To: load port design
From: engineering manager, tool front ends

Our panel-packaging tools need a load port: the unit in the tool's wall that takes a sealed pod of square panels from an overhead hoist, opens it and presents the panels to the clean-side robot. Fabs won't accept hand loading.

**Volume and cost.** 200 a year, at a factory cost of 7,000 dollars or less.

**Pod.** Up to 15 kg full, with a 1.5 kg lid; panels 300 or 310 mm square. Interfaces follow SEMI E57, E62, E15.1 and E84. The datum plane is 900 mm above the floor, with the door centre 166.5 mm above that. Lid keys sit at ±129 mm and need 1.7 N m each. The hoist sets the pod down with its axis 236 mm ahead of the door face; docked, it is at 166 mm.

**Tool wall.** Flat, with M8 threads at ±212 mm (746 high), ±223.5 (1335 high) and ±205 (170 high). Floors vary by ±5 mm. Ports stand at a 505 mm pitch with at least 25 mm between them, and are serviced from the front.

**Room.** At most 550 mm ahead of the wall. Nothing may reach more than 130 mm behind it at any time. When open, the robot needs a clear window 330 wide and 280 high, centred on the door.

**Mass.** 80 kg at most; two people must be able to take a port off the wall and roll it away.

**Duty.** Open within 20 s, including a check for missing and protruding panels.

**Supplies.** 24 V DC at 5 A; dry air at 0.5 to 0.6 MPa.

**Cleanliness.** The chamber is a few pascals above the room, at 20 to 25 °C. Nothing may touch a panel, and wear particles must not reach one.

**Safety.** A docking pod may push a trapped hand with at most 150 N. If power or air fails, the lid stays held and nothing falls; whatever holds a raised load must carry 1.5 times its weight.

**Design reasoning**

The pod fixes the front of this port and the robot fixes the back, so I start with the space between them. The pod moves 70 mm (236 to 166). The lid has to come straight off, then get out of a window 280 mm high, and I have only 130 mm behind the wall to do it in.

**Getting the door out of the way**

A door hinged at one side is the simplest. It has to cover a window 330 mm wide, so it would sweep at least that far into the chamber. It loses. I draw the door straight back 50 mm and then lower it 360 mm.

Next, where does the lift live? Behind the wall it would be short and direct, but guide, carriage, the door slide's table and its drive plate together are 251 mm deep. So the lift goes on the operator's side, under the pod shelf, and only a link 36 mm wide reaches through a slot 42 mm wide in the port plate. This also serves cleanliness: chamber air flows out through the slot, past the screws and guides, and leaves through vents in the base.

The price is a tall arm. The door's centre is 403.5 mm above the link's middle, and pressing the lid home with 60 N bends the arm with 24.2 N m. A flat 80 x 16 mm bar has a second moment of 27,000 mm⁴. Two ribs, 10 wide and 20 high, raise that to about 139,000 mm⁴, so I mill the arm as a channel.

**Which motions get air and which get motors**

Clamping the pod, docking it and turning the keys each have just two end positions. Air cylinders do that cheaply and leave the 5 A supply for the rest. Door, lift and panel mapper need speed control or known positions, so they get stepping motors, the first two with ball screws.

The dock cylinder has a 20 mm bore. On the full 0.6 MPa it would push with 188 N, over the limit for a trapped hand, and even on the port's main setting of 0.45 MPa with 141 N, too close to it. It gets its own regulator at 0.35 MPa: π/4 · 20² · 0.35 = 110 N. Light beams also watch the gap between pod and plate. At a stop its valve vents both sides, so a hand can push the pod back; once docked, a spring lock in the cylinder holds 215 N. So I set the door motor's driver to 0.5 A, where it is rated at 187 N. Near a stall it could push with about 300 N, which the lock holds only together with the cylinder's own 110 N; at full current even the rated push, 560 N, would overcome both. Those 300 N assume 80% of the holding torque; with all of it a stalled door would push with 377 N, more than the 325 N of lock and cylinder. So before release the current must come down until a measured stall stays under the lock's 215 N, and still gives the 80 N that lid, seal and guides need.

One 32 mm cylinder turns both keys through a sliding bar with two slots, so they cannot get out of step. Its weaker pull stroke at 0.4 MPa gives π/4 · (32² − 12²) · 0.4 = 276 N. Half of that on a 20 mm arm is 2.8 N m per key, against the 1.7 needed. Two suction cups, 38 mm across, hold the lid as well, but the turned keys keep it on the door if vacuum fails.

The lift motor at half its holding torque gives 0.6 · 2π / 0.010 · 0.9 = 340 N through a 10 mm lead. A power-off brake of 0.8 N m holds 0.8 · 2π / 0.010 = 500 N. I estimate the lift and door groups at 24 kg, and part of that never moves. Even all of it plus the lid is only 250 N.

**Counting panels**

The mapper is a frame hinged on the door. Early in the descent it swings 16° into the pod, and two light beams cross between its fingers. One runs 7 mm inside the front edge of a 300 mm panel and counts. The other runs 6 mm clear of a 310 mm panel and finds any that stick out. A spring takes the fingers out of the pod if power fails.

**A frame that two people can move**

The port plate is 4 mm aluminium 5052, 470 mm wide. In steel it would weigh 14.6 kg instead of 5.0, and my tally of 71.5 kg would pass 80. Behind the pod, two milled 6061 posts 35 mm deep carry the plate. Two 10 mm side plates stand forward from them and carry the shelf plate above, the lift between and the base below. Hanging loads are mild: with 700 N of port at an assumed 0.25 m and a 150 N pod at 0.24 m, the upper bolts see about 180 N together over their 1165 mm of height.

Wall slots of 11 x 21 mm give an M8 bolt ±6.5 mm of height, and a jack screw above each sets the port upright. Four casters stay on the port. The rear stems lean 8°, so they come upright when the port is tipped forward to roll.

**What 200 a year and the cost limit allow**

Moulded or cast housings would need tools paid for by few pieces. I use laser-cut sheet, folded on a press brake: 1.5 mm aluminium for most covers and 3 mm steel for the base, which carries the front casters. Folding asks for straight bends and open corners, and the shelf cover and base get small corner pieces welded in. The folded covers are too large for the tumbler, so the shop's routing has their cut edges brushed between laser and press brake. The lower cover is split in two halves that draw off forwards, because the neighbouring port is too close to pull them sideways. Each half opens its own safety switch.

Most of the precise pieces are milled from 6061 plate and bar and anodised, so their holes lie along few directions. The three pod pins are 440C stainless, turned, hardened and ground, since every pod lands on them. Keys are turned from 17-4PH. The door seal and the suction cups are moulded, being small and soft. I buy guides, ball screws, motors, cylinders, valves, sensors, casters and the energy chain.

**Putting it together**

Plate, posts and side plates come first, then base and casters. The lift is built on the bench with its carriage, door slide, motors and belts, and goes in from the front; dowels with pulling threads let it out again. The door follows, with its keys already timed, then the electric and air panels and the socket panel. Shelf plate, dock rails, cylinder and dock come next, and the dock's pins are aligned to the door with a gauge. Covers go on last.

**Check against the brief**

- Volume: met; moulding tools are needed only for the rubber and silicone parts.
- Cost: not costed; parts and hours must be priced against the 7,000 dollars before release. Folded sheet, air cylinders and bought guides serve it.
- Pod interface: met as designed, at 900 mm, 166.5 mm and ±129 mm, with 70 mm of travel. Pin positions are to be gauged on each port, and the E84 handshake is to be tested with a hoist.
- Key torque: met by calculation, 2.8 N m.
- Pod and lid load: 15 kg and 1.5 kg are the design loads; a loaded run is to be tested.
- Wall and floor: met, ±6.5 mm against the floor's ±5.
- Gap between ports: met, at 35 mm against the 25 needed, with the rear casters turned in. Their stems stand 191 mm from the port's middle, so even two facing brake pedals, swivelled straight out, leave about 35 − 2 · 3 = 29 mm. With the stems 10 mm further out, a single pedal would reach about 13 mm past the port plate and leave 22 mm.
- Service from the front: missed in part. Outer covers, controls and dock come off from the operator's side, though the screws of the corner covers face sideways and must be reached through the 132 mm between neighbouring shelves. The door with its cups and mapper, the two protrusion sensors and the socket panel have to be worked on from the tool's side, and so have the four screws that part the lift from the door before it can come out. Will you accept that for these parts? If not, the port must be rolled off the wall for that work: the door's flange, 380 x 328 mm, is larger than the opening, so the door cannot come out forwards.
- Depth ahead of the wall: met, 496 of 550 mm.
- Reach behind the wall: met, about 116 of 130 mm, at the parked mapper's cables with the door drawn back.
- Clear window: met. The opening is 368 x 316 mm, the window 330 x 280. The lowered mapper's fingertips stop 16 mm under the window, but they stand about 2 mm above the opening's own lower edge.
- Mass: the design figure is 63 kg and the tally of pieces 71.5 kg; both meet 80, to be weighed.
- Rolling away: to be tested. Off the wall the port does not stand upright; it rests tipped on all four wheels and must be guided by hand. On the wall its front wheels hang 47 mm over the floor, so two ramps come with each port: 60 mm wide and 45 mm high, with a flat top 30 mm long that then falls to the floor over 200 mm. Before the wall bolts come out, one is pushed under each front wheel from the front, high end first, so that the port is let down as it rolls off and cannot drop towards the two people. The wheels push the ramps back with 45 / 200 = 0.23 of their load, so the ramps have rubber soles. They are loose pieces, made to these sizes and not drawn in the model. The rear wheels follow in the same track, so both ramps must be drawn out sideways from between the wheels before the port rolls on.
- Opening time: to be tested. The travels add up to about 10 of the 20 s.
- Panel check: to be tested. A 300 mm panel must stick out 11 mm before the second beam sees it, the price of taking both sizes without adjustment.
- Supplies: met. The port is rated at 96 W, which is 4 of the 5 A, and its main regulator is set to 0.45 MPa, below the lowest supply of 0.5.
- Cleanliness: nothing touches a panel by design; particle count to be tested. From 20 to 25 °C the 368 mm opening grows by 0.04 mm, well inside the door's gap of 1.5 mm.
- Push on a hand: met for steady force, 110 N where 150 is allowed; impact to be tested.
- Holding: missed if the lift belt breaks. The turned keys keep the lid. The brake holds 500 N against at most 250 N by calculation, twice the load where 1.5 times is asked, to be tested. But it acts through the lift belt, so a broken belt would let the door down. Service must lower the lift onto its buffer before slackening it. The brake must move onto the lift screw itself, where its 0.8 N m still holds 500 N. Room for it there has to be worked out: at the motor it is 36 mm long, and the screw has only 20 mm free between upper cross bar and shelf plate, and 16 mm between its lower end and the belt guard.

**A door that hangs on a belt**

The model that follows still brakes the lift at its motor. That holds up release, because people could be hurt. I need your answer on service by then too.

design.py (build123d, millimetres) builds the pieces and their assembly, and ends with product, the parts list, where each made piece names the folder of its shop programs. Its other words: bodies: what moves as one, the first standing still; joins: how the copies of a body hold; joints: a tree, each at 0 in the pose drawn; stops: copies that meet at the end of a range; loops: pins that close a linkage; couples: gears, screws, belts and cables; springs: their two ends; order: each copy with the way it comes from, and how far; show: about six seconds of the product at work; stands: false if it is held, hung or bolted down; mounted: what a wall, door or bench holds; along: threaded on before the wire is fixed; part_of: the larger machine; carries: the load of its use; yearly: how many are made in a year; spec: the ratings, loads, sizes and flows of such a product; drives: what moves each axis; tools: tool points with their payload; unit: two parts of one bought reducer or screw; harnesses: wires and cables with their ends, holds and runs, cut to length; tolerances: datums, sizes and fits that matter, by piece. Part 1 of 7:

FILE: design.py
"""Load port for pods (FOUPs) of 300 and 310 mm square panels.

z is up from the floor, y = 0 is the face of the port door, the operator stands at -y and the tool at +y.
Dock sizes count from the pod's axis in the datum plane, door sizes from the middle of the door's face.
"""
from collections import namedtuple
from math import acos, atan, cos, degrees, pi, radians, sin, sqrt, tan

from build123d import *


# ---- Pod interface: SEMI E57 pins, E62 door, E15.1 load height
LOAD_Z = 900
DOOR_Z = LOAD_Z + 166.5
DOCK_STROKE = 70
POD_Y = -166 - DOCK_STROKE
KINEMATIC_PINS = [(-115, 80), (115, 80), (0, -120)]
KEY_X, KEY_COLLAR_D, KEY_HEAD_T, KEY_HEAD_R = 129, 14, 4, 1.5
DOOR_PINS = [(-70, 105), (70, -105)]
POD_PAD_Z = 2  # a seated pod's sensing pads over the datum plane

# ---- Stock. Cut edges that a hand meets are broken 0.2 to 0.3: plates by a chamfer pass, small pieces in the tumbler, folded sheet by brushing its blank
SHEET = 1.5
PANEL_T, MOUNT_T = 2, 3
PLATE = 10
SEAM = 0.5  # between a cover and its neighbour
TIGHT, BEARING_TIGHT = 0.02, 0.01  # reamed or bored under size, for dowels and for bearings; the journals are k5, drawn nominal
SLIP = 0.02  # reamed over size, where a piece comes off its dowels
PITCH = {2.5: 0.45, 3: 0.5, 4: 0.7, 5: 0.8, 6: 1, 8: 1.25, 10: 1.5}
CLEARANCE = {2.5: 2.9, 3: 3.4, 4: 4.5, 5: 5.5, 6: 6.6, 8: 9}
CAP_HEAD = {2.5: 4.5, 3: 5.5, 4: 7, 5: 8.5, 6: 10}
SOCKET = {2.5: 2, 3: 2.5, 4: 3, 5: 4, 6: 5}
DOWEL_D, DOWEL_L, DOWEL_HOLE, DOWEL_SLOT_PLAY = 4, 20, 12, 2
RAIL_PIN_L, RAIL_PIN_PROUD, RAIL_PIN_INSET = 12, 2.5, 15
SMALL_PIN_D, SHAFT_FLAT = 3, 0.5
BOARD_T, BOARD_HOLE_D, GROMMET_D, EARTH_LUG_T, EARTH_NUT_H = 1.6, 3.2, 16, 0.8, 3.2


def both(v, about=0):
    return about - v, about + v


def grid(us, vs):
    return [(u, v) for u in us for v in vs]


def row(middle, pitch, count):
    return [middle + pitch * (k - (count - 1) / 2) for k in range(count)]


def around(centres, pattern):
    return [(a + u, b + v) for a, b in centres for u, v in pattern]


def rect(u0, u1, v0, v1, r=0):
    return [(u0, v0, r), (u1, v0, r), (u1, v1, r), (u0, v1, r)]


def centred(width, height, r=0, about=(0, 0)):
    return rect(*both(width / 2, about[0]), *both(height / 2, about[1]), r)


def symmetric(right):
    """A whole outline from its right half."""
    return [*right, *[(-p[0], *p[1:]) for p in reversed(right)]]


def leaning(corners, angle):
    """An outline turned about its origin."""
    return [(*tuple(Vector(u, v).rotate(Axis.Z, angle))[:2], *r) for u, v, *r in corners]


# ---- Port plate and posts
HALF_W = 235
FOOT_Z, TOP_Z, CAP_T = 79, 1385, 3
PORT_T = 4
OPENING_W, OPENING_H, OPENING_R = 368, 316, 27.5
POST_D, POST_X, POST_FOOT_X, POST_STEP_Z, POST_EDGE_R = 35, 212, 175, 830, 2
GROOVE_D, POST_POCKET_D, POST_POCKETS_Z = 14, 21, [(210, 290), (310, 360), (380, 460), (480, 560), (580, 630), (650, 726)]
ARM_SLOT_X, ARM_SLOT_Z = 21, (263, 714)
POST_SCREWS = grid(both(190), row(470, 170, 5)) + grid(both(228.5), row(1135, 230, 3))
CAP_SCREW_Y = -13
CAP_SCREWS = grid(both(222), [CAP_SCREW_Y])
WALL_SLOT, WALL_SLOT_D, WALL_SLOT_PLAY = (212, 746), 11, 10
END_SLOTS, END_JACK_RISE, END_JACK_L, END_RECESS_Y = [(223.5, 1335), (205, 170)], 23, 30, -18  # behind header and lower cover
END_JACKS = around(END_SLOTS, [(0, END_JACK_RISE)])
JACK, JACK_PITCH, JACK_T, JACK_L = (212, 779), 11, 5, 50
UPPER_GAUGE_HOLES, LOWER_GAUGE_HOLES = grid(both(150), [897]), grid(both(180), [846])  # for the gauge that lines the dock up with the door
BEAM_X, BEAM_Z = 115, (871, 1296)
BEAM_SCREWS = grid(both(15, BEAM_X), BEAM_Z)
PORT_GROMMETS = [(125, 800), (82, 1296)]
SOCKETS_Z, SOCKET_ROW_Z, EARTH_Z = 176, -12, 14
SOCKET_PANEL_SCREWS = grid(both(112), both(22))
ROUND_SOCKET_X, DSUB_X, EARTH_X = {"power": -58, "host": 88, "air": -88}, {9: 50, 25: -5}, -58
DSub = namedtuple("DSub", "cut_out spacing")
DSUB, DSUB_PITCH, DSUB_ROWS, DSUB_BACK, DSUB_HOLE_D = {9: DSub(19.5, 25), 25: DSub(41.5, 47)}, 2.77, 2.84, 9, 3.1  # IEC 60807
DSUB_SCREWS = [(u, SOCKET_ROW_Z) for pins, x in DSUB_X.items() for u in both(DSUB[pins].spacing / 2, x)]

# ---- Header
HEADER_Z, HEADER_TOP_Z, HEADER_RETURN = 1260, 1383, 8
VISOR_Z, VISOR_DROP, VISOR_X = 1272, 22, 210.5
WINDOW_W, WINDOW_H, WINDOW_Z, WINDOW_T = 273, 27, 1332.5, 1
LAMP_X = row(0, 34, 8)
LAMP_SCREWS = grid(both(147), both(12))
LAMP_GAP, BAFFLE, BAFFLE_T, BAFFLE_BORE = 16, (306, 36), 10, 1.5
PRESENCE_X, PRESENCE_Z = -13, 1288
PRESENCE_LENS, PRESENCE_TILT = (-27.5, 1290), 20  # looks down through its slot at the top of the pod, docked or not
PRESENCE_SCREWS = grid([17], both(12.7))  # from the lens
PRESENCE_T, PRESENCE_BLOCK_T, PRESENCE_BLOCK_SCREWS = 11, 8, grid([0], both(5))
PRESENCE_BLOCK_X, PRESENCE_BLOCK_Z = PRESENCE_X + (PRESENCE_T + PRESENCE_BLOCK_T) / 2, 1295.5
PINCH_X, PINCH_IN = 200, 5.5
PINCH_LENS = (-29, 1274)  # a beam runs down each side of the gap between pod and plate
PINCH_TILT, PINCH_TOE_IN = 1.5, 0.5  # of a sensor on its screws, and of its block on the plate: each beam meets its reflector wherever the screws' play leaves it
PINCH_T, PINCH_H, PINCH_TAIL, PINCH_SCREWS = 8, 10, 22, grid((9, 18), [5])
PINCH_BLOCK_T, PINCH_BLOCK_FOOT, PINCH_BLOCK_SCREWS = 7, 12.5, grid([0], both(10))
PINCH_BLOCK_X, PINCH_BLOCK_Z = PINCH_X + (PINCH_T + PINCH_BLOCK_T) / 2, PINCH_LENS[1] + PINCH_H / 2
PINCH_BLOCK_TAPS = symmetric(around([(PINCH_BLOCK_X, PINCH_BLOCK_Z)], leaning(PINCH_BLOCK_SCREWS, -PINCH_TOE_IN)))
NOTCH_D, TOP_BEAM_X = 11.5, -POST_X - 0.5
NOTCH_Y, NOTCH_Z = (-33.5, -22.5), 1250  # in the left post: from here a third beam crosses the top of the gap
NOTCH = rect(*NOTCH_Y, NOTCH_Z, 1296, 2.5)
TOP_BEAM = (NOTCH_Y[1] - PINCH_T / 2, NOTCH_Z + 6.5)
REFLECTOR = (30, 34, 0.5)
HEADER_SPACERS, HEADER_LUGS = grid(both(165), [1290]), grid(both(185), [CAP_SCREW_Y])
PRESENCE_BLOCK_HOLES = around([(PRESENCE_BLOCK_X, PRESENCE_BLOCK_Z)], PRESENCE_BLOCK_SCREWS)

# ---- Shelf
SHELF_X, SHELF_Y, SHELF_Z, SHELF_NOSE_Z, SHELF_RAKE = 186.5, -492, 838, 762, 11
INTO_RAKE = (0, sin(radians(SHELF_RAKE)), cos(radians(SHELF_RAKE)))
WAIST_Z = 732
EDGE_R = 6
BUTTON = (140, -448)
SHELF_COVER_SCREWS = grid([-73], [745, 817])
UNDERSIDE_SCREWS_Y = (-468, -368)
UNDERSIDE_SPAN = (UNDERSIDE_SCREWS_Y[1] - UNDERSIDE_SCREWS_Y[0]) / cos(radians(SHELF_RAKE))
CORNER_Y, CORNER_X, CORNER_TOP_Z = (-81, -65), 210.5, 835
SHELF_PLATE_Z, DOCK_SLOT_X, DOCK_SLOT_Y = 795, 82, (-318, -84)
FILLER_T, FILLER_SCREWS = 3, grid(row(0, 65, 3), [824])

# ---- Lower cover and base
COVER_Y, COVER_X, COVER_R = -383, 190, 18
RECESS_X, RECESS_D, LAP = 55, 20, 14
JOG_Y = (-238, -190)
COVER_SCREWS_X, COVER_SCREWS_Z = 225, (214, 638)
LAP_SCREWS = grid([-48], [153, 722])
BASE_X, BASE_Y, BASE_Z, BASE_T, SKIRT_Z = 215, -394, 142, 3, 106
BASE_STEP_Y, BASE_STEP = -160, 22
FLANGE_X = 233
ARCH_X, ARCH_Z = (138, 164), 127
BASE_SCREWS_Y, GUARD_SCREWS_Y = (-330, -255, -180), (-140, -90)  # the guard's are driven from below, ahead of the rear wheels
FRONT_CASTER_X, FRONT_CASTER_Y, FRONT_CASTER_Z, FRONT_AXLE = 196, -357, 111, 42
REAR_CASTER_X, REAR_CASTER_Y, REAR_CASTER_Z, REAR_CASTER_TILT = 191, -55, 79, 8
REAR_AXLE, REAR_TRAIL, REAR_SWIVEL = 56.9, 14, -20  # the stems are screwed in until the datum plane lies at the standard load height
STEM_IN = 31
CASTER_BLOCK_D, CASTER_BOLTS_Z, FRONT_CASTER_SCREWS = 30, (125, 141), grid([0], both(22))
COVER_SWITCHES, COVER_SWITCH_SIZE, COVER_SWITCH_SCREWS = grid(both(125), [-360]), (36, 26, 13), grid(both(11), [0])

# ---- Inner frame
SIDE_X = POST_FOOT_X - PLATE
SIDE_MID_X = SIDE_X + PLATE / 2
SIDE_FRONT_Y = -349
SIDE_TO_POST, POST_DOWELS = [grid([-16], zs) for zs in (row(470, 200, 4), (755, 155))]
SIDE_TO_SHELF, SHELF_DOWELS = [grid(row(-280, pitch, count), [SHELF_PLATE_Z - PLATE / 2]) for pitch, count in ((110, 4), (-280, 2))]
PANEL_Y, PANEL_Z = -267, 462
PANEL_SCREWS = grid(both(68), both(250))

# ---- Ball bearings, with the bore of the shoulder that takes their outer ring
Bearing = namedtuple("Bearing", "bore outside width shoulder inner_ring outer_ring")
BEARING = {608: Bearing(8, 22, 7, 18, 12.5, 13), 626: Bearing(6, 19, 6, 16, 10.2, 10.7), 688: Bearing(8, 16, 5, 14, 10.6, 11)}

# ---- Ball guides: the rail's sizes, then the block's
Guide = namedtuple("Guide", "rail_w rail_h pitch screw bore width length height holes_across holes_along")
GUIDE = {15: Guide(15, 15, 60, 4, 5.3, 34, 57, 28, 26, 26), 12: Guide(12, 8, 25, 3, 4.5, 27, 35, 13, 20, 15)}
LIFT_RAIL, DOCK_RAIL, SMALL_RAIL = 520, 280, 145

# ---- Air cylinders
AirCylinder = namedtuple("AirCylinder", "bore stroke length width height rod thread reach")
CYLINDER = {"dock": AirCylinder(20, DOCK_STROKE, 116, 40, 26, 8, 6, 19), "clamp": AirCylinder(16, 10, 50, 32, 20, 6, 5, 20), "latch": AirCylinder(32, 40, 90, 62, 40, 12, 10, 22)}
ROD_SEAT, CYLINDER_BORE, SWITCH_L, SWITCH_TAB = 12, 2, 15.5, 1.5
FloatingJoint = namedtuple("FloatingJoint", "diameter length")
FLOATING_JOINT, DRIVER_T = {"dock": FloatingJoint(16, 22), "latch": FloatingJoint(24, 30)}, 16  # between a rod and its guided slide
JOINT_STUD_L = DRIVER_T - 2

# ---- Stepping motors, NEMA 23, 17 and 14
Motor = namedtuple("Motor", "side length pilot spacing screw shaft pilot_slot brake")
MOTOR = {"lift": Motor(56.4, 112, 38.1, 47.1, 4, 8, 38.5, 36), "door": Motor(42.3, 40, 22, 31, 3, 5, 22.5, 0), "mapper": Motor(35.2, 52, 22, 26, 3, 5, 22.5, 0)}
MOTOR_SHAFT, MOTOR_WALL = 24, 4

# ---- Timing belts
Belt = namedtuple("Belt", "pitch width motor_teeth load_teeth centres")
BELT = {"lift": Belt(3, 9, 24, 24, 81), "door": Belt(2, 6, 20, 20, 60), "mapper": Belt(2, 6, 20, 50, 64.3)}
PULLEY_HUB = 7
PULLEY_KEY_W, PULLEY_KEY_L, PULLEY_KEY_SUNK, PULLEY_KEY_Z = 2, 12, 1.2, 7  # DIN 6885 A, in both pulleys of the lift

# ---- Compression springs and rubber buffers
Spring = namedtuple("Spring", "wire outside coils free fitted")
SPRING = {"plunger": Spring(0.5, 7.5, 6, 14, 9.5), "mapper": Spring(0.7, 8, 11, 31, 25)}
Buffer = namedtuple("Buffer", "diameter height thread stud")
BUFFER = {"lift": Buffer(15, 20, 4, 8), "mapper": Buffer(10, 10, 3, 6)}

# ---- Lift
LIFT_STROKE, LIFT_LEAD = 360, 10
LIFT_Y, LIFT_Z, LIFT_RAIL_X = -38, 475, 85
BAR_W, BAR_H = 40, 20
BAR_Y, BAR_Z = LIFT_Y - BAR_W / 2, both(280, LIFT_Z)
BAR_SCREWS_X = (-95, -35, 35, 130)
BAR_END_SCREWS_Y = both(10)
SIDE_TO_BARS = grid([BAR_Y + y for y in BAR_END_SCREWS_Y], BAR_Z)
BAR_DOWELS = [(BAR_Y, BAR_Z[1])]  # the upper bar places the lift; the lower one is screwed tight when the door stands parallel to the port
LIFT_SCREW_X = -132
TOP_BEARING_Z = BAR_Z[1] - BAR_Z[0] + BEARING[608].width - 2  # short of its seat's floor, so that no tolerance of length braces the screw
MOTOR_PLATE_Z, MOTOR_PLATE_T = BAR_Z[0] - BAR_H / 2, 6
MOTOR_PLATE_SCREWS = [(-12, -14), (-12, 14), (22, -14), (22, 14)]
CARRIAGE_T, CARRIAGE_X, CARRIAGE_H, CARRIAGE_Z = 12, 104, 140, 655
CARRIAGE_Y = LIFT_Y - GUIDE[15].height - CARRIAGE_T
LIFT_BLOCKS = grid(both(LIFT_RAIL_X), both(40))
NUT_BRACKET_H, NUT_BRACKET_T, LIFT_NUT_SEAT, LIFT_NUT_FLANGE = 30, 12, 24.1, 10
NUT_BRACKET_SCREWS = grid([-96, -80], both(7))
LIFT_NUT_SCREWS = grid(both(14), both(8))
BUFFER_Y = -12
LIFT_FLAG_X, LIFT_FLAG_SCREWS_Z = CARRIAGE_X + SHEET / 2, both(40)
LIFT_SENSOR_Y = CARRIAGE_Y + CARRIAGE_T / 2 - BAR_Y
LIFT_PULLEY_Z, CARRIAGE_BORE = -8, 4.5
LIFT_SCREW_END = 6  # the pulley's seat, over which the M8 x 1 lock nut passes
CHAIN_X, CHAIN_R, CHAIN_W, CHAIN_H, CHAIN_PITCH, CHAIN_LINKS = 112, 55, 36, 20, 20, 19  # the energy chain stands in an arch from the electric panel to the carriage
CHAIN_END_L, CHAIN_END_H, CHAIN_END_BORE, CHAIN_END_SCREW_X, CHAIN_END_SEAT = 24, 24, 13.5, 13, 1.5
CHAIN_Y = CARRIAGE_Y - MOUNT_T - CHAIN_END_H / 2
CHAIN_FIXED_Y, CHAIN_FIXED_Z, CHAIN_RUN = CHAIN_Y - 2 * CHAIN_R, 462, CHAIN_LINKS * CHAIN_PITCH + CHAIN_END_L
CHAIN_BEND_Z = (CHAIN_RUN - pi * CHAIN_R + CARRIAGE_Z + CHAIN_FIXED_Z) / 2
CHAIN_PLATE_SCREWS, CHAIN_BRACKET_SCREWS = grid([80], both(10)), grid([-18], both(10))

# ---- Door slide
DOOR_STROKE, DOOR_LEAD = 50, 2
TABLE_X, TABLE_L, TABLE_T, TABLE_Z = 53, 197, 12, 610
TABLE_MID_Z = TABLE_Z - TABLE_T / 2
TABLE_SCREWS_X, TABLE_DOWELS_X = (-45, -20, 20, 45), both(32.5)
CHEEK_T, CHEEK_SIDE_Y, CHEEK_BACK_Z = 8, (-33, -75, -117), (30, 70)
DOOR_RAIL_X, DOOR_RAIL_Y = 35, -161.5
SLIDE_L, SLIDE_Y, SLIDE_Z = 97, -186.5, TABLE_Z + GUIDE[12].height
SLIDE_BLOCKS = grid(both(DOOR_RAIL_X), both(28.5))
STOP_PIN_D, DOOR_OVERTRAVEL = 6, 1  # the shut place is taught: the slide runs on by what the arm yields under seal and lid
STOP_PINS_Y = both((SLIDE_L + DOOR_STROKE + DOOR_OVERTRAVEL + STOP_PIN_D) / 2, SLIDE_Y + (DOOR_STROKE - DOOR_OVERTRAVEL) / 2)
DOOR_SCREW_X, DOOR_SCREW_Z = -33, 655
DRIVE_PLATE_T = 14
DRIVE_Y = CARRIAGE_Y - TABLE_L - DRIVE_PLATE_T
LINK_W, LINK_H, LINK_BORE = 36, 60, 20
LINK_Z = SLIDE_Z + PLATE + LINK_H / 2
LINK_FOOT_SCREWS, LINK_FOOT_DOWELS = grid(both(10), (-22, 36)), grid([0], (-14, 28))
LINK_END_SCREWS, LINK_END_DOWELS = [grid(xs, both(21)) for xs in (both(10), [0])]
DOOR_SENSOR_Z, DOOR_FLAG_SEAT, DOOR_FLAGS_Y = 51, 9, (CARRIAGE_Y - 3 - DOOR_STROKE, CARRIAGE_Y + CARRIAGE_T + 3)
RETAINER_SCREWS, DOOR_NUT_SCREWS, NUT_BLOCK_SCREW_X = grid([0], both(14)), grid([0], both(11.5)), 9
NUT_BLOCK_T, DOOR_NUT_SEAT, DOOR_NUT_FLANGE = 16, 16.1, 5
DOOR_PULLEY_Y, SLIDE_BORE = -6.5, 3.2
DOOR_SCREW_END = 4  # the pulley's seat, over which the M6 x 0.75 lock nut passes
LINK_FRONT_Y, LINK_POST_Z, SENSOR_LEAD_HOLE = -32, -21, (32, 60)
TIE_POST_T, TIE_POST_L, TIE_POST_SCREWS = 2, 57, grid([0], both(4))

# ---- Door
DOOR_GAP, DOOR_T, DOOR_PLUG = 1.5, 14, 6
DOOR_RIM, DOOR_RELIEF = 9, 1
CUP_SEAT = 5
CUP = [(5.85, -CUP_SEAT), (10, -CUP_SEAT), (19, 2.2), (19, 3), (18.2, 3), (9, -2.6), (5.85, -2.6)]
DOOR_PIN_SEAT_D, DOOR_PIN_PITCH, DOOR_PIN_BACK, DOOR_PIN_THREAD_Z, CUP_PORT_Z = 10, 0.75, 32, -11, 0.5
LID_SENSORS = grid(both(150), [-143])
DOOR_W, DOOR_H, DOOR_R = OPENING_W - 2 * DOOR_GAP, OPENING_H - 2 * DOOR_GAP, OPENING_R - DOOR_GAP
FLANGE_W, FLANGE_H = 380, 328
SEAL = [(0, 0), (3, 0), (7.2, 1.6), (7.2, 2.5), (6.9, 2.5), (3, 1), (0, 1)]  # foot and lip, outward from the door's edge and up from its flange
DOOR_COVER_X, DOOR_COVER_Z, DOOR_ROOM = 176, 160, 45
DOOR_STANDOFFS = grid(both(160), (-80, 140))
ARM_W, ARM_T, ARM_FOOT_Z, ARM_BORE = 80, 16, -35, 7
ARM_CLIPS_Z, CLIP_BORE, CLIP_WALL, CLIP_SCREW_X = (80, 215), 12, 1.2, 12
ARM_SCREWS = grid(both(28), (-148, -100, -75))
ARM_COVER_D, ARM_COVER_Z = 42, (50, 210)
KEY_HOUSING_T, HOUSING_SCREW_X, HOUSING_BORE = 16, 14, 3.5
HOUSING_BACK_Y, KEY_SPACER_L = DOOR_T + KEY_HOUSING_T, 4
KEY_PACK, KEY_END_PLAY = 2 * BEARING[688].width + KEY_SPACER_L, 0.2
LEVER_W, LEVER_TOP, LEVER_PIN_Z = 16, 9, 5
LATCH_THROW = CYLINDER["latch"].stroke / 2
LEVER_R = LATCH_THROW * sqrt(2)
LATCH_Z, RISER_T, LATCH_BAR_T = 24, 14, 5
LATCH_BAR_Y = DOOR_T + RISER_T + GUIDE[12].height
LATCH_CYLINDER, LATCH_BLOCK_X = (60, 78), 30
LATCH_DRIVER_X = LATCH_CYLINDER[0] - ROD_SEAT - FLOATING_JOINT["latch"].length - DRIVER_T / 2
LATCH_FOOT_W, LATCH_FOOT_H, LATCH_FOOT_Z = 56, 12, -31  # the driver's foot on the latch bar
LATCH_FOOT_SCREWS = grid(both((LATCH_FOOT_W - LATCH_FOOT_H) / 2), [LATCH_FOOT_Z])
LATCH_STOP, LATCH_STOP_T, LATCH_STOP_H, LATCH_STOP_SCREWS = (-48, LATCH_CYLINDER[1]), 16, 28, grid([0], both(12))
LATCH_STOP_SCREW_L, LATCH_STOP_SCREW_Z = 25, CYLINDER["latch"].height / 2
LATCH_STOP_TIP = LATCH_DRIVER_X + DRIVER_T / 2 - JOINT_STUD_L - 2 * LATCH_THROW - LATCH_STOP[0]
DOOR_JUNCTION, DOOR_EARTH, VACUUM_TEE, TEE_SCREW = (22, -30), (-20, -34), (-25, 2), (8, -8)

# ---- Mapper
MAPPER_Y, MAPPER_Z, MAPPER_SWING = 36, -122, 16
MAPPER_HEAD = (20, 302)  # swung in, the arms stay 9 behind the port plate
MAPPING = (-55, -312)  # the part of the lift's stroke in which the mapper may swing in
MAPPER_X, MAPPER_ARM_T, MAPPER_BAR_H, MAPPER_WASHER_T = 192, 5, 10, 0.8
MAPPER_SHAFT_D, MAPPER_SHAFT_X = 10, MAPPER_X + MAPPER_ARM_T - 0.3
MAPPER_SLOT_W, MAPPER_FLATS = 6, 5.93  # the end screws clamp the arms on the shaft's shoulders, so this play doesn't reach the fingers
PIVOT_BLOCK_X, PIVOT_BLOCK_T, PIVOT_BLOCK_TOP, PIVOT_SCREW_Z = 158, 12, 11, 13.5
MAPPER_MOTOR_X, MAPPER_MOTOR_Z = -100, MAPPER_Z + BELT["mapper"].centres
FINGER_X, FINGER_L, FINGER_W, FINGER_H = 166, 48, 8, 6
EYES, EYE_L = grid((-45, -27), [FINGER_H / 2]), 10  # 7 inside the edge of a 300 panel; 6 clear of the edge of a 310 panel
AMPLIFIER, AMPLIFIER_SCREWS = (112, -54), grid(both(24), [0])
MAPPER_FLAG_X, MAPPER_FLAG_ANGLE, MAPPER_SENSOR_Z = 110, 41, MAPPER_Z - 22
MAPPER_PULLEY_X = MAPPER_MOTOR_X - 8
MAPPER_BRACKET_SCREWS, MAPPER_BAR_SCREWS_Y = grid([-19], both(14)), both(3.5)
ROCKER_X, ROCKER_T, ROCKER_PIN_L = -138, 12, 20
ROCKER_FACE = DOOR_T + BUFFER["mapper"].height - MAPPER_Y
ROCKER_BACK, MAPPER_BUFFER = 5, (ROCKER_X, MAPPER_Z - 22)
STOP_ARM, STOP_SCREW_L, STOP_BALL_R = 54, 16, 2
STOP_SCREW_TIP = (DOOR_T + STOP_BALL_R - MAPPER_Y + STOP_ARM * sin(radians(MAPPER_SWING))) / cos(radians(MAPPER_SWING)) - STOP_BALL_R
RETURN_ARM, RETURN_SEAT_D, RETURN_SEAT = 40, SPRING["mapper"].outside + 1, 3
RETURN_FOOT = (ROCKER_X, DOOR_T - RETURN_SEAT, MAPPER_Z + RETURN_ARM)
IN_FLAG_X, IN_FLAG_ARM, IN_FLAG_TIP, IN_FLAG_L, ROCKER_EAR = ROCKER_X - 2.5, 76, 1.5, 16, (9, 14)  # the flag breaks its beam 0.4 degrees before the stop: 2 at the fingers
IN_SENSOR = (IN_FLAG_X, MAPPER_Z + 74)
MAPPER_ARM_FOOT, MAPPER_ARM_TOP = (10, -12), (MAPPER_HEAD[0] + 8, MAPPER_HEAD[1] + 7)  # the ends of the arm's back edge
MAPPER_ARM_EDGE = Vector(0, *MAPPER_ARM_TOP) - Vector(0, *MAPPER_ARM_FOOT)
MAPPER_ARM_TIES = [(MAPPER_ARM_FOOT[0] + (z - MAPPER_ARM_FOOT[1]) * MAPPER_ARM_EDGE.Y / MAPPER_ARM_EDGE.Z, z) for z in row(160, -115, 3)]

# ---- Dock
DOCK_X, DOCK_WING_X = 126, 160
DOCK_Y = (-231, 33, 69, 162)
DOCK_WING_ANGLE = degrees(atan((DOCK_WING_X - DOCK_X) / (DOCK_Y[2] - DOCK_Y[1])))
DOCK_TOP_T, DOCK_EDGE_R, DOCK_PLATE_Z, DOCK_SKIRT_H = 3, 2, -4, 50
SKIRT_RETURN, DOCK_STUD_L, PIN_SEAT_D, PIN_WASHER_T, PLUNGER_GUIDE_D = 12, 9, 8, 1, 5.1
PIN_COLLAR_D, PLUNGER_D = 15, 12
PURGE_PORTS = grid(both(139), [118]) + grid(both(80), [-126])
PLUNGERS = [(-103, 56), (103, 56), (14, -93), (-14, -93), (-30, -115), (30, -115), (-70, -86)]  # seating 1 to 3, presence, info pads A to C
PLUNGER_TRAVEL, PLUNGER_PRESSED = 4, 3  # to its stop, and by a seated pod
PLUNGER_HEAD_Z, PLUNGER_BUSH_D, PLUNGER_FLANGE_T, PLUNGER_GUIDE_L = -2, 10, 1.5, 20
PLUNGER_STOP_Z, PLUNGER_SPRING_Z = PLUNGER_HEAD_Z - PLUNGER_TRAVEL, PLUNGER_HEAD_Z - SPRING["plunger"].fitted
PLUNGER_CLIP_Z = PLUNGER_SPRING_Z - PLUNGER_GUIDE_L
LOCKOUT_PIN = (70, -86)
DOCK_TOP_SCREWS = [(0, 0), (-41, -73), (41, -73)]
CLAMP_SLOT_Y, RAMP_Y, RAMP_L = 36, 68, 27
CLAMP_Y, CLAMP_Z, CLAMP_ARM = 56, -21, 20
CLAMP_THROW = CYLINDER["clamp"].stroke / 2
CLAMP_SWING = 2 * degrees(atan(CLAMP_THROW / CLAMP_ARM))
HOOK_HEAD, HOOK_T, HOOK_PIN_D, HOOK_PIN_L = (-2, 32), 5, 5, 16
CLEVIS_W, FORK_W, FORK_NUT_L, CLAMP_BUSH_D, CLAMP_BUSH_BORE = 32, 12, 11, 6, 4.05
CLAMP_CYLINDER_Y, CLAMP_BUSH_L, PIN_FOOT_Z = 18, 12.8, DOCK_PLATE_Z - PLATE + 0.5
SADDLE_Z, SADDLE_T = -51, 8
PILLARS = grid(both(108), [-145]) + grid(both(75), [110])
PILLAR_H = DOCK_PLATE_Z - PLATE - SADDLE_Z
DOCK_RAIL_X, DOCK_RAIL_Y, DOCK_BLOCK_Y, DOCK_RISER_W = 60, -200, 45, 35
DOCK_RISER_H = LOAD_Z + SADDLE_Z - SADDLE_T - SHELF_PLATE_Z - GUIDE[15].height
DOCK_CYLINDER_Y, DRIVER_SCREWS_Y = -308, -52
DRIVER_Y = DOCK_CYLINDER_Y + ROD_SEAT + FLOATING_JOINT["dock"].length + DRIVER_T / 2
DOCK_STOP_Y, DOCK_STOP_T, DOCK_STOP_H, DAMPER_Z = -167, 12, 28, 20
DAMPER_L, DAMPER_CAP_L, RETURN_DAMPER_X = 55, 4, 16
END_LOCK, END_LOCK_D, END_LOCK_H, END_LOCK_INSET = {"dock": 215}, 16, 12, 12  # the newtons that it holds, and its cap
CLEVIS_SCREWS_X, DRIVER_SCREWS_X, DOCK_STOP_SCREWS_X = both(11.5), both(8), both(12)
RAMP_SCREWS = grid([0], (5, 13))
SLOT_SENSOR_HOLES, SLOT_BEAM_Z = grid(both(9.5), [-8]), 3
DOCK_JUNCTION, DOCK_FEED, DOCK_EARTH = (86, -8), (-35.5, 45), (-60, 80)

# ---- Electric and air panels, from the panel's middle
CONTROL_BOARD_Z, CONTROL_BOARD_HOLES, CONTROL_BOARD_GAP, BOARD_STANDOFF_D = 165, grid(both(60), both(68)), 5, 4.2
PANEL_EARTHS = {"supply": (-45, -218), "door": (-66, -50), "dock": (72, 205)}
CHAIN_BRACKET = (PANEL_Y - CHAIN_FIXED_Y + CHAIN_END_H / 2, CHAIN_FIXED_Z - PANEL_Z)
CHAIN_REACH = SIDE_X - MOUNT_T - CHAIN_X
ELECTRIC_PANEL_SCREWS = PANEL_SCREWS + grid([-140], both(250))
DIN_Z, DIN_RAIL_L, DIN_UNITS = -172, 92, {"Circuit breaker": [33], "Stop relay": [11], "Terminal": [-12, -32]}
DRIVERS_X, DRIVERS_Z = (51, 23, -5), -35  # lift, door, mapper
REGULATOR_Z, EJECTOR_Z, MANIFOLD_Z = -140, 60, 160
MANIFOLD_L, MANIFOLD_H, MANIFOLD_BORE, GALLERIES_Y = 80, 20, 2.5, row(0, 9, 3)
VALVES_X, VALVE_SCREW_Z, VALVE_WAY_D = row(0, 13, 4), 16, 3  # dock, clamp, latch, vacuum
VALVE_W, VALVE_L, VALVE_H, VALVE_PORT_Y, VALVE_PORT_H, DOCK_REGULATOR_H = 10.5, 84, 15, 5.5, 27, 15
DIN_SCREWS_X, DRIVER_FEET_Z, REGULATOR_SCREWS_X, EJECTOR_SCREWS_X = both(35), both(39.5), both(38), both(30)
REGULATOR_W, REGULATOR_X = 62, -11
DRIVER_SCREWS = around([(0, DRIVERS_Z)], grid(DRIVERS_X, DRIVER_FEET_Z))
MANIFOLD_SCREWS, EJECTOR_PORTS = grid(both(33), both(15)), [(19.5, 22), (0, 22)]

# ---- Boards: width and height, and for each socket its edge, its place along that edge and the nets of its pins
CONTROL_BOARD, LAMP_BOARD, JUNCTION_BOARD, BOARD_R = (130, 146), (306, 40), (56, 36), 2
LAMP_SOCKET_X = 118
JUNCTION_HOLES, JUNCTION_GAP, JUNCTION_ROWS = grid(both(23), both(13)), 5, {"J1": -8, "J2": 8}


def sensor_pins(signals):
    """Each sensor has its supply, its open-collector output and its return."""
    return [net for signal in signals for net in ("VS", signal, "GND")]


AXES = ("LIFT", "DOOR", "MAP")
COILS = {"dock": ["V_DOCK", "V_UNDOCK"], "clamp": ["V_CLAMP", "V_UNCLAMP"], "latch": ["V_LATCH", "V_UNLATCH"], "vacuum": ["V_VACUUM"]}
DOOR_SIGNALS = ["LATCHED", "UNLATCHED", "LID_L", "LID_R", "MAP_HOME", "MAP_IN", "MAP_BEAM", "MAP_GUARD"]
DOCK_SIGNALS = ["SEAT_1", "SEAT_2", "SEAT_3", "PLACED", "PAD_A", "PAD_B", "PAD_C", "UNCLAMPED", "CLAMPED"]
FRAME_SIGNALS = ["UNDOCKED", "DOCKED", "LIFT_LOW", "LIFT_HIGH", "PINCH_TOP", "PROTRUDES"]
HEADER_SIGNALS = ["PRESENT", "PINCH_L", "PINCH_R"]
E84_OUT = ["L_REQ", "U_REQ", "VA", "READY", "VS_0", "VS_1", "HO_AVBL", "ES"]  # SEMI E84 hoist handshake
E84_IN = ["VALID", "CS_0", "CS_1", "AM_AVBL", "TR_REQ", "BUSY", "COMPT", "CONT"]
CHANNELS = [f"IN{n}" for n in range(1, 11)]
CONTROL_SOCKETS = {
    "J1": ("bottom", -15, ["+24V", "GND", "+24B", None]),
    "J2": ("bottom", 20, [net for axis in AXES for net in ("+5V", f"{axis}_STEP", f"{axis}_DIR", "ENABLE")]),
    "J3": ("bottom", 48, ["VM", "BRAKE"]),
    "J4": ("bottom", -39, ["VS", "GND", *DOOR_SIGNALS, None, None, "VS", "GND", "DOOR_SHUT", "DOOR_BACK"]),
    "J5": ("top", 42, ["VS", "GND", *DOCK_SIGNALS, None]),
    "J6": ("top", 12, [*[net for coils in COILS.values() for net in ("VM", *coils)], None, *sensor_pins(["VACUUM", "PRESSURE"])]),
    "J7": ("top", -30, [*sensor_pins([*FRAME_SIGNALS, "SPARE"]), None, "BUTTON", "GND"]),
    "J8": ("left", 53, ["VS", "GND", "+5V", "SDA", "SCL", *HEADER_SIGNALS]),
    "J9": ("left", -48, None),
    "J10": ("left", -26, ["TXD", "RXD", "GND", None]),
    "J11": ("left", 5, [*E84_OUT, "E84_COM", None, *E84_IN, "VS", "GND"]),
}
JUNCTION_SOCKETS = {"J1": ["VS", "GND", *CHANNELS], "J2": sensor_pins(CHANNELS)}
LAMP_SOCKETS = {"J1": CONTROL_SOCKETS["J8"][2], "J2": [*sensor_pins(HEADER_SIGNALS), "VS", None, "GND"]}

# ---- Screwed saddles for cable ties
# For each copy and face: the way that the face looks, and for each tie its place on the piece, the way that the bundle runs and the bundle's diameter.
TIE_MOUNT_H, TIE_MOUNT_FLOOR = 6.5, 2
TIES = [
    ("Port plate-1", "+y", {"sill": ((125, PORT_T, 822), "+z", 2)}),
    ("Port plate-1", "-y", {"header 1": ((-180, 0, 1312), "+z", 2), "header 2": ((-60, 0, 1310), "+x", 3), "header 3": ((55, 0, 1310), "+x", 3),
                            "header 4": ((168, 0, 1306), "+x", 2), "header feed": ((186, 0, WINDOW_Z), "+x", 4), "top beam": ((-200, 0, 1328), "+z", 2)}),
    ("Side plate-1", "+x", {"dock bow": ((PLATE / 2, -285, 733), "+y", 9)}),
    ("Side plate-2", "-x", {"sensors": ((-PLATE / 2, -237, 748), "+z", 6), "lift sensors": ((-PLATE / 2, -130, 760), "+y", 3), "header up": ((-PLATE / 2, -95, 735), "+z", 4),
                            "header back": ((-PLATE / 2, -25, 785), "+y", 4), **{f"low {n}": ((-PLATE / 2, -60, z), "+z", 2) for n, z in enumerate(row(470, -140, 4), 1)}}),
    ("Base-1", "+z", {"supply 1": ((-45, -176, BASE_Z), "+y", 6), "supply 2": ((15, -235, BASE_Z), "+x", 6), "supply 3": ((105, -235, BASE_Z), "+x", 6),
                      "motor 1": ((100, -335, BASE_Z), "+x", 8), "motor 2": ((-45, -335, BASE_Z), "+x", 8), "motor 3": ((-135, -265, BASE_Z), "+y", 8),
                      "left switch": ((-45, -275, BASE_Z), "+y", 3), "right switch": ((45, -275, BASE_Z), "+y", 3)}),
    ("Electric panel-1", "+z", {"supply 4": ((0, -245, 0), "+y", 6), "rail": ((0, -105, 0), "+x", 5), "feed": ((-30, 0, 0), "+y", 4),
                                "lane 1": ((71, 20, 0), "+y", 4), "lane 2": ((71, -135, 0), "+y", 8), "lane 3": ((71, -225, 0), "+y", 8),
                                **{f"host {n}": ((-128, v, 0), "+y", 12) for n, v in enumerate(row(-85, -135, 3), 1)}}),
    ("Chain bracket-1", "+x", {name: ((MOUNT_T, v, CHAIN_REACH), "+y", d) for name, v, d in zip(("hoses 3", "hoses 4", "chain feed"), row(110, -88, 3), (8, 8, 11))}),
    ("Air panel-1", "+z", {"air 1": ((66, -215, 0), "+y", 6), "air 2": ((-62, -62, 0), "+y", 6), "air 3": ((-50, 80, 0), "+y", 6),
                           "valves": ((30, 228, 0), "+y", 5), "switches 1": ((62, 110, 0), "+y", 3), "switches 2": ((62, -35, 0), "+y", 2)}),
    ("Shelf plate-1", "-z", {"dock 1": ((72, -309, -PLATE), "+x", 5), "dock 2": ((-72, -309, -PLATE), "+x", 5), "valves 1": ((72, -279, -PLATE), "+x", 5),
                             "valves 2": ((-72, -279, -PLATE), "+x", 5), "hoses 1": ((-40, -255, -PLATE), "+x", 8), "hoses 2": ((75, -255, -PLATE), "+x", 8)}),
    ("Shelf plate-1", "+z", {"shelf 1": ((154, -285, 0), "+y", 3), "shelf 2": ((154, -395, 0), "+y", 3), "shelf 3": ((60, -440, 0), "+x", 3), "shelf 4": ((154, -180, 0), "+y", 4),
                             "shelf 5": ((125, -54, 0), "+x", 4), "shelf 6": ((0, -52, 0), "+x", 2), "shelf 7": ((-105, -54, 0), "+x", 2), "dock hoses": ((-74, -378, 0), "+x", 7)}),
    ("Carriage-1", "-y", {"slide sensors": ((50, 0, 60), "+x", 3)}),
    ("Table cheek-2", "+x", {"cheek top": ((CHEEK_T / 2, -58, 42), "+z", 12), "cheek": ((CHEEK_T / 2, -100, 12), "+y", 5)}),
    ("Door arm-1", "+y", {"arm 3": ((0, ARM_T, 322), "+z", 12)}),
    ("Door plate-1", "+y", {"latch 1": ((-88, DOOR_T, 24), "+z", 7), "latch 2": ((-10, DOOR_T, 122), "+x", 7), "door 1": ((88, DOOR_T, 5), "+z", 3), "door 2": ((88, DOOR_T, -100), "+z", 3),
                            "door 3": ((-52, DOOR_T, -92), "+z", 2), "door 4": ((-95, DOOR_T, -151), "+x", 2), "eyes": ((164, DOOR_T, AMPLIFIER[1]), "+x", 3),
                            "latch feed": ((-60, DOOR_T, -20), "+x", 7), "lower cup": ((34, DOOR_T, VACUUM_TEE[1]), "+x", 4), "door 5": ((-100, DOOR_T, -28), "+x", 2)}),
    ("Dock saddle-1", "+z", {"saddle 1": ((62, -74, 0), "+x", 5), "saddle 2": ((-42, -72, 0), "+x", 4), "saddle 3": ((-103, 0, 0), "+y", 2),
                             "clamp hose": ((-59, -20, 0), "+y", 4), "trunk 1": ((15, 92, 0), "+x", 6), "trunk 2": ((DOCK_RAIL_X, DOCK_BLOCK_Y, 0), "+y", 6)}),
]

# ================================================================ Features
CUT = Mode.SUBTRACT
FROM_FOOT = (Align.CENTER, Align.CENTER, Align.MIN)
WAY = {"+x": (1, 0, 0), "-x": (-1, 0, 0), "+y": (0, 1, 0), "-y": (0, -1, 0), "+z": (0, 0, 1), "-z": (0, 0, -1)}
ORIGIN = [(0, 0, 0)]


def on_x(x, points):
    return [(x, u, v) for u, v in points]


def on_y(y, points):
    return [(u, y, v) for u, v in points]


def on_z(z, points):
    return [(u, v, z) for u, v in points]


def seat(point, way="+z", x=None):
    """A place whose z points along way."""
    z = Vector(WAY.get(way, way))
    return Plane(point, WAY.get(x, x) or ((0, 1, 0) if abs(z.X) > 0.01 else (1, 0, 0)), z).location


def seats(points, way="+z", x=None):
    return [seat(p, way, x) for p in points]


def outline(corners):
    """A face through the corners (u, v) or (u, v, radius)."""
    points, edges, ends = [Vector(*c[:2]) for c in corners], [], []
    for k, (p, corner) in enumerate(zip(points, corners)):
        radius = corner[2] if len(corner) > 2 else 0
        if not radius:
            ends.append((p, p))
            continue
        back, on = (points[k - 1] - p).normalized(), (points[(k + 1) % len(points)] - p).normalized()
        half = acos(back.dot(on)) / 2
        ends.append((p + back * (radius / tan(half)), p + on * (radius / tan(half))))
        edges.append(Edge.make_three_point_arc(ends[-1][0], p + (back + on).normalized() * (radius / sin(half) - radius), ends[-1][1]))
    edges += [Edge.make_line(a[1], b[0]) for a, b in zip(ends, ends[1:] + ends[:1]) if (a[1] - b[0]).length > 1e-6]
    return Face(Wire(edges))


def folded(path, t=SHEET):
    """The section of a bent sheet that lies to the left of path. A third number is a bend's inside radius, else it is t."""
    points = [Vector(*p[:2]) for p in path]
    lefts = [Vector(a.Y - b.Y, b.X - a.X).normalized() for a, b in zip(points, points[1:])]
    near, far = [], []
    for k, p in enumerate(points):
        a, b = lefts[max(k - 1, 0)], lefts[min(k, len(lefts) - 1)]
        q, turn = p + (a + b) * (t / (1 + a.dot(b))), a.cross(b).Z
        r = path[k][2] if len(path[k]) > 2 else t
        radii = (0, 0) if abs(turn) < 1e-9 else (r + t, r) if turn > 0 else (r, r + t)
        near.append((p.X, p.Y, radii[0]))
        far.append((q.X, q.Y, radii[1]))
    return near + far[::-1]


def slab(corners, axis, start, end, mode=Mode.ADD):
    """Extrudes an outline along an axis. Its corners are (y, z) for x, (x, z) for y and (x, y) for z."""
    plane = {"x": Plane.YZ.offset(start), "y": Plane.XZ.offset(-start), "z": Plane.XY.offset(start)}[axis]
    extrude(plane * outline(corners), end - start, dir=WAY["+" + axis], mode=mode)


def block(x0, x1, y0, y1, z0, z1, mode=Mode.ADD):
    with Locations((x0, y0, z0)):
        Box(x1 - x0, y1 - y0, z1 - z0, align=Align.MIN, mode=mode)


def turned(profile, mode=Mode.ADD):
    """Revolves an outline of (radius, z) about z."""
    revolve(Plane.XZ * outline(profile), Axis.Z, mode=mode)


def coil(spring):
    turned(rect(spring.outside / 2 - spring.wire, spring.outside / 2, 0, spring.fitted))


def hexagon(flats, z0, z1, mode=Mode.ADD):
    slab([(flats / sqrt(3) * cos(k * pi / 3), flats / sqrt(3) * sin(k * pi / 3)) for k in range(6)], "z", z0, z1, mode)


def rod(d, points, way, length, mode=Mode.ADD):
    with Locations(*[Plane(p, z_dir=WAY.get(way, way)) for p in points]):
        Cylinder(d / 2, length, align=FROM_FOOT, mode=mode)


def drill(d, points, way, depth):
    rod(d, points, way, depth, CUT)


def clear(m, points, way, depth, bore=0, sunk=False):
    """Clearance holes for M screws: plain, counterbored so deep, or countersunk."""
    drill(CLEARANCE[m], points, way, depth)
    if bore:
        drill(CAP_HEAD[m] + 1, points, way, bore)
    if sunk:
        with Locations(*seats(points, way)):
            Cone(1.12 * m, m / 2, 0.62 * m, align=FROM_FOOT, mode=CUT)


def tap(m, points, way, depth):
    """Blind M threads; the core hole goes two pitches deeper."""
    drill(m - PITCH[m], points, way, depth + 2 * PITCH[m])
    drill(m, points, way, depth)


def tap_through(m, points, way, depth):
    """M threads that run out into the open."""
    drill(m, points, way, depth)


def dowel_holes(points, way, depth=DOWEL_HOLE):
    drill(DOWEL_D - TIGHT, points, way, depth)


def slip_holes(points, way, depth=DOWEL_HOLE):
    drill(DOWEL_D + SLIP, points, way, depth)

def lead_in(d, points, way, size=0.5):
    """Chamfers the mouths of seats."""
    with Locations(*seats(points, way)):
        Cone(d / 2 + size, d / 2, size, align=FROM_FOOT, mode=CUT)


def bearing_seat(number, points, way, depth, through, tight=BEARING_TIGHT):
    """A bored seat with its lead-in, and a shoulder that touches the outer ring only."""
    drill(BEARING[number].shoulder, points, way, through)
    drill(BEARING[number].outside - tight, points, way, depth)
    lead_in(BEARING[number].outside - tight, points, way)


def stud(m, length, pitch=None):
    """The corners of a threaded end that hangs under z = 0, with its relief and its chamfer."""
    root, relief = round(m / 2 - 0.7 * (pitch or PITCH[m]), 1), 2
    return [(root, 0), (root, -relief), (m / 2, -relief), (m / 2, m / 2 - root - length), (root, -length), (0, -length)]


def slots(d, play, points, way, depth, along):
    """Holes drawn out by play, for setting."""
    for place in seats(points, way, along):
        extrude(place * outline(rect(*both((d + play) / 2), *both(d / 2), d / 2)), depth, dir=WAY[way], mode=CUT)


def hole_and_slot(points, way, depth):
    """For two dowels that are tight in the other piece. The reamed hole places this one; the slot points at it and only stops the turn, so their distance is free."""
    hole, slot = points
    slip_holes([hole], way, depth)
    slots(DOWEL_D + SLIP, DOWEL_SLOT_PLAY, [slot], way, depth, tuple(Vector(hole) - Vector(slot)))


def tie_holes(piece):
    return [at for copy, _, ties in TIES if copy.startswith(piece + "-") for at, _, _ in ties.values()]


def tap_for_ties(piece, through=0):
    """M3 for the piece's tie saddles: blind, or through so much metal."""
    for copy, look, ties in TIES:
        if copy.startswith(piece + "-"):
            (tap_through if through else tap)(3, [at for at, _, _ in ties.values()], tuple(-v for v in WAY[look]), through or 5.5)


def rail_holes(size, length, middle=0):
    pitch = GUIDE[size].pitch
    return row(middle, pitch, int(length // pitch) + 1)


def rail_pins(size, length, x, middle=0):
    """The master rail of a pair is pushed against two pins; the other is lined up by the slide."""
    return grid([x + (GUIDE[size].rail_w + DOWEL_D) / 2], both(length / 2 - RAIL_PIN_INSET, middle))


def block_holes(size):
    return grid(both(GUIDE[size].holes_across / 2), both(GUIDE[size].holes_along / 2))


def motor_holes(name):
    return grid(both(MOTOR[name].spacing / 2), both(MOTOR[name].spacing / 2))


def cylinder_holes(name):
    """Mounting holes, along and across the rod from the body's front face."""
    length, width = CYLINDER[name].length, CYLINDER[name].width
    return [(-8, width / 2 - 5), (8 - length, 5 - width / 2)]


def plunger_sensor_way(x):
    """The two middle sensors face the other way, to clear their neighbours."""
    return -1 if abs(x) < 20 else 1


def nose_z(y):
    """Height of the shelf's raked lower edge."""
    return SHELF_NOSE_Z - (y - SHELF_Y) * tan(radians(SHELF_RAKE))


PLUNGER_SENSOR_SCREWS = [(x + u, y + v * plunger_sensor_way(x)) for x, y in PLUNGERS for u, v in SLOT_SENSOR_HOLES]


# ================================================================ Frame
def make_port_plate():
    socket_window, corner_r = (208, 54), 6
    with BuildPart() as p:
        block(*both(HALF_W), 0, PORT_T, FOOT_Z, TOP_Z)
        slab(centred(OPENING_W, OPENING_H, OPENING_R, (0, DOOR_Z)), "y", 0, PORT_T, CUT)
        slab(rect(*both(ARM_SLOT_X), *ARM_SLOT_Z, corner_r), "y", 0, PORT_T, CUT)
        slab(centred(*socket_window, corner_r, (0, SOCKETS_Z)), "y", 0, PORT_T, CUT)
        clear(4, on_y(PORT_T, POST_SCREWS), "-y", PORT_T, sunk=True)
        clear(3, on_y(PORT_T, PRESENCE_BLOCK_HOLES), "-y", PORT_T, sunk=True)
        # To the tool's wall
        slots(WALL_SLOT_D, WALL_SLOT_PLAY, on_y(0, symmetric([WALL_SLOT, *END_SLOTS])), "+y", PORT_T, "+z")
        clear(5, on_y(0, symmetric([JACK, *END_JACKS])), "+y", PORT_T)
        # Sensors, their leads, the gauge, the socket panel, the shelf filler and the lamps
        drill(GROMMET_D, on_y(0, PORT_GROMMETS), "+y", PORT_T)
        tap_through(4, on_y(0, UPPER_GAUGE_HOLES + around([(0, SOCKETS_Z)], SOCKET_PANEL_SCREWS)), "+y", PORT_T)
        tap_through(3, on_y(0, LOWER_GAUGE_HOLES + BEAM_SCREWS + PINCH_BLOCK_TAPS + FILLER_SCREWS + around([(0, WINDOW_Z)], LAMP_SCREWS)), "+y", PORT_T)
        tap_for_ties("Port plate", PORT_T)
    return p.part


def make_post_right():
    step_r, pocket_wall, pocket_r = 6.5, 6, 8
    gauge_hole, gauge_hole_d = (195, 734), 4.5
    recess_w, jack_thread_l = 19, 10  # for an M8 bolt's head and washer, and the jack screw's lock nut
    groove_x, entry_z, exit_z = (215, 223), (815, 823), (1298, 1322)
    with BuildPart() as p:
        slab([(POST_FOOT_X, FOOT_Z), (HALF_W, FOOT_Z), (HALF_W, TOP_Z), (POST_X, TOP_Z), (POST_X, POST_STEP_Z, step_r), (POST_FOOT_X, POST_STEP_Z)], "y", -POST_D, 0)
        fillet(p.edges().filter_by(Axis.Z).group_by(Axis.X)[-1].sort_by(Axis.Y)[0], POST_EDGE_R)
        block(POST_X, HALF_W, -POST_D, HEADER_RETURN - POST_D, HEADER_Z - SEAM, TOP_Z, CUT)
        # The header's cable lies in a groove that the port plate closes
        slab([(POST_FOOT_X, entry_z[0]), (groove_x[1], entry_z[0], 20), (groove_x[1], exit_z[1], 10), (POST_X, exit_z[1]),
              (POST_X, exit_z[0]), (groove_x[0], exit_z[0], 2.5), (groove_x[0], entry_z[1], 12), (POST_FOOT_X, entry_z[1])], "y", -GROOVE_D, 0, CUT)
        for z in POST_POCKETS_Z:
            slab(rect(POST_FOOT_X + pocket_wall, HALF_W - pocket_wall, *z, pocket_r), "y", -POST_POCKET_D, 0, CUT)
        # To the tool's wall: three slots, with a jack screw over each
        slots(WALL_SLOT_D, WALL_SLOT_PLAY, on_y(0, [WALL_SLOT, *END_SLOTS]), "-y", POST_D, "+z")
        for x, z in END_SLOTS:
            slab(rect(*both(recess_w / 2, x), z - (recess_w + WALL_SLOT_PLAY) / 2, z + END_JACK_RISE + recess_w / 2, recess_w / 2), "y", -POST_D, END_RECESS_Y, CUT)
        clear(5, on_y(0, [JACK]), "-y", POST_D)
        clear(5, on_y(0, END_JACKS), "-y", -END_RECESS_Y - jack_thread_l)
        tap_through(5, on_y(END_RECESS_Y, END_JACKS), "+y", jack_thread_l)
        drill(gauge_hole_d, on_y(-POST_D, [gauge_hole]), "+y", depth=10)  # for the alignment gauge
        # Jack plate, lower cover, caster block, port plate, side plate and top cap
        tap(4, on_y(-POST_D, grid([JACK[0]], both(JACK_PITCH, JACK[1]))), "+y", depth=9)
        tap(4, on_y(-POST_D, grid([COVER_SCREWS_X], COVER_SCREWS_Z)), "+y", depth=10)
        tap(6, on_y(-POST_D, grid([REAR_CASTER_X], CASTER_BOLTS_Z)), "+y", depth=14)
        tap(4, on_y(0, [s for s in POST_SCREWS if s[0] > 0]), "-y", depth=10)
        tap(6, on_x(POST_FOOT_X, SIDE_TO_POST), "+x", depth=12)
        dowel_holes(on_x(POST_FOOT_X, POST_DOWELS), "+x")
        tap(3, on_z(TOP_Z, CAP_SCREWS[1:]), "-z", depth=8)
    return p.part


def make_post_left():
    """The sensor of the top beam lies in its notch."""
    right = make_post_right()
    with BuildPart() as p:
        mirror(right, Plane.YZ)
        slab(NOTCH, "x", -POST_X - NOTCH_D, -POST_X, CUT)
        tap(3, [(TOP_BEAM_X - v, NOTCH_Y[1], TOP_BEAM[1] + u) for u, v in leaning(PINCH_SCREWS, -PINCH_TILT)], "+y", depth=6)
    return p.part
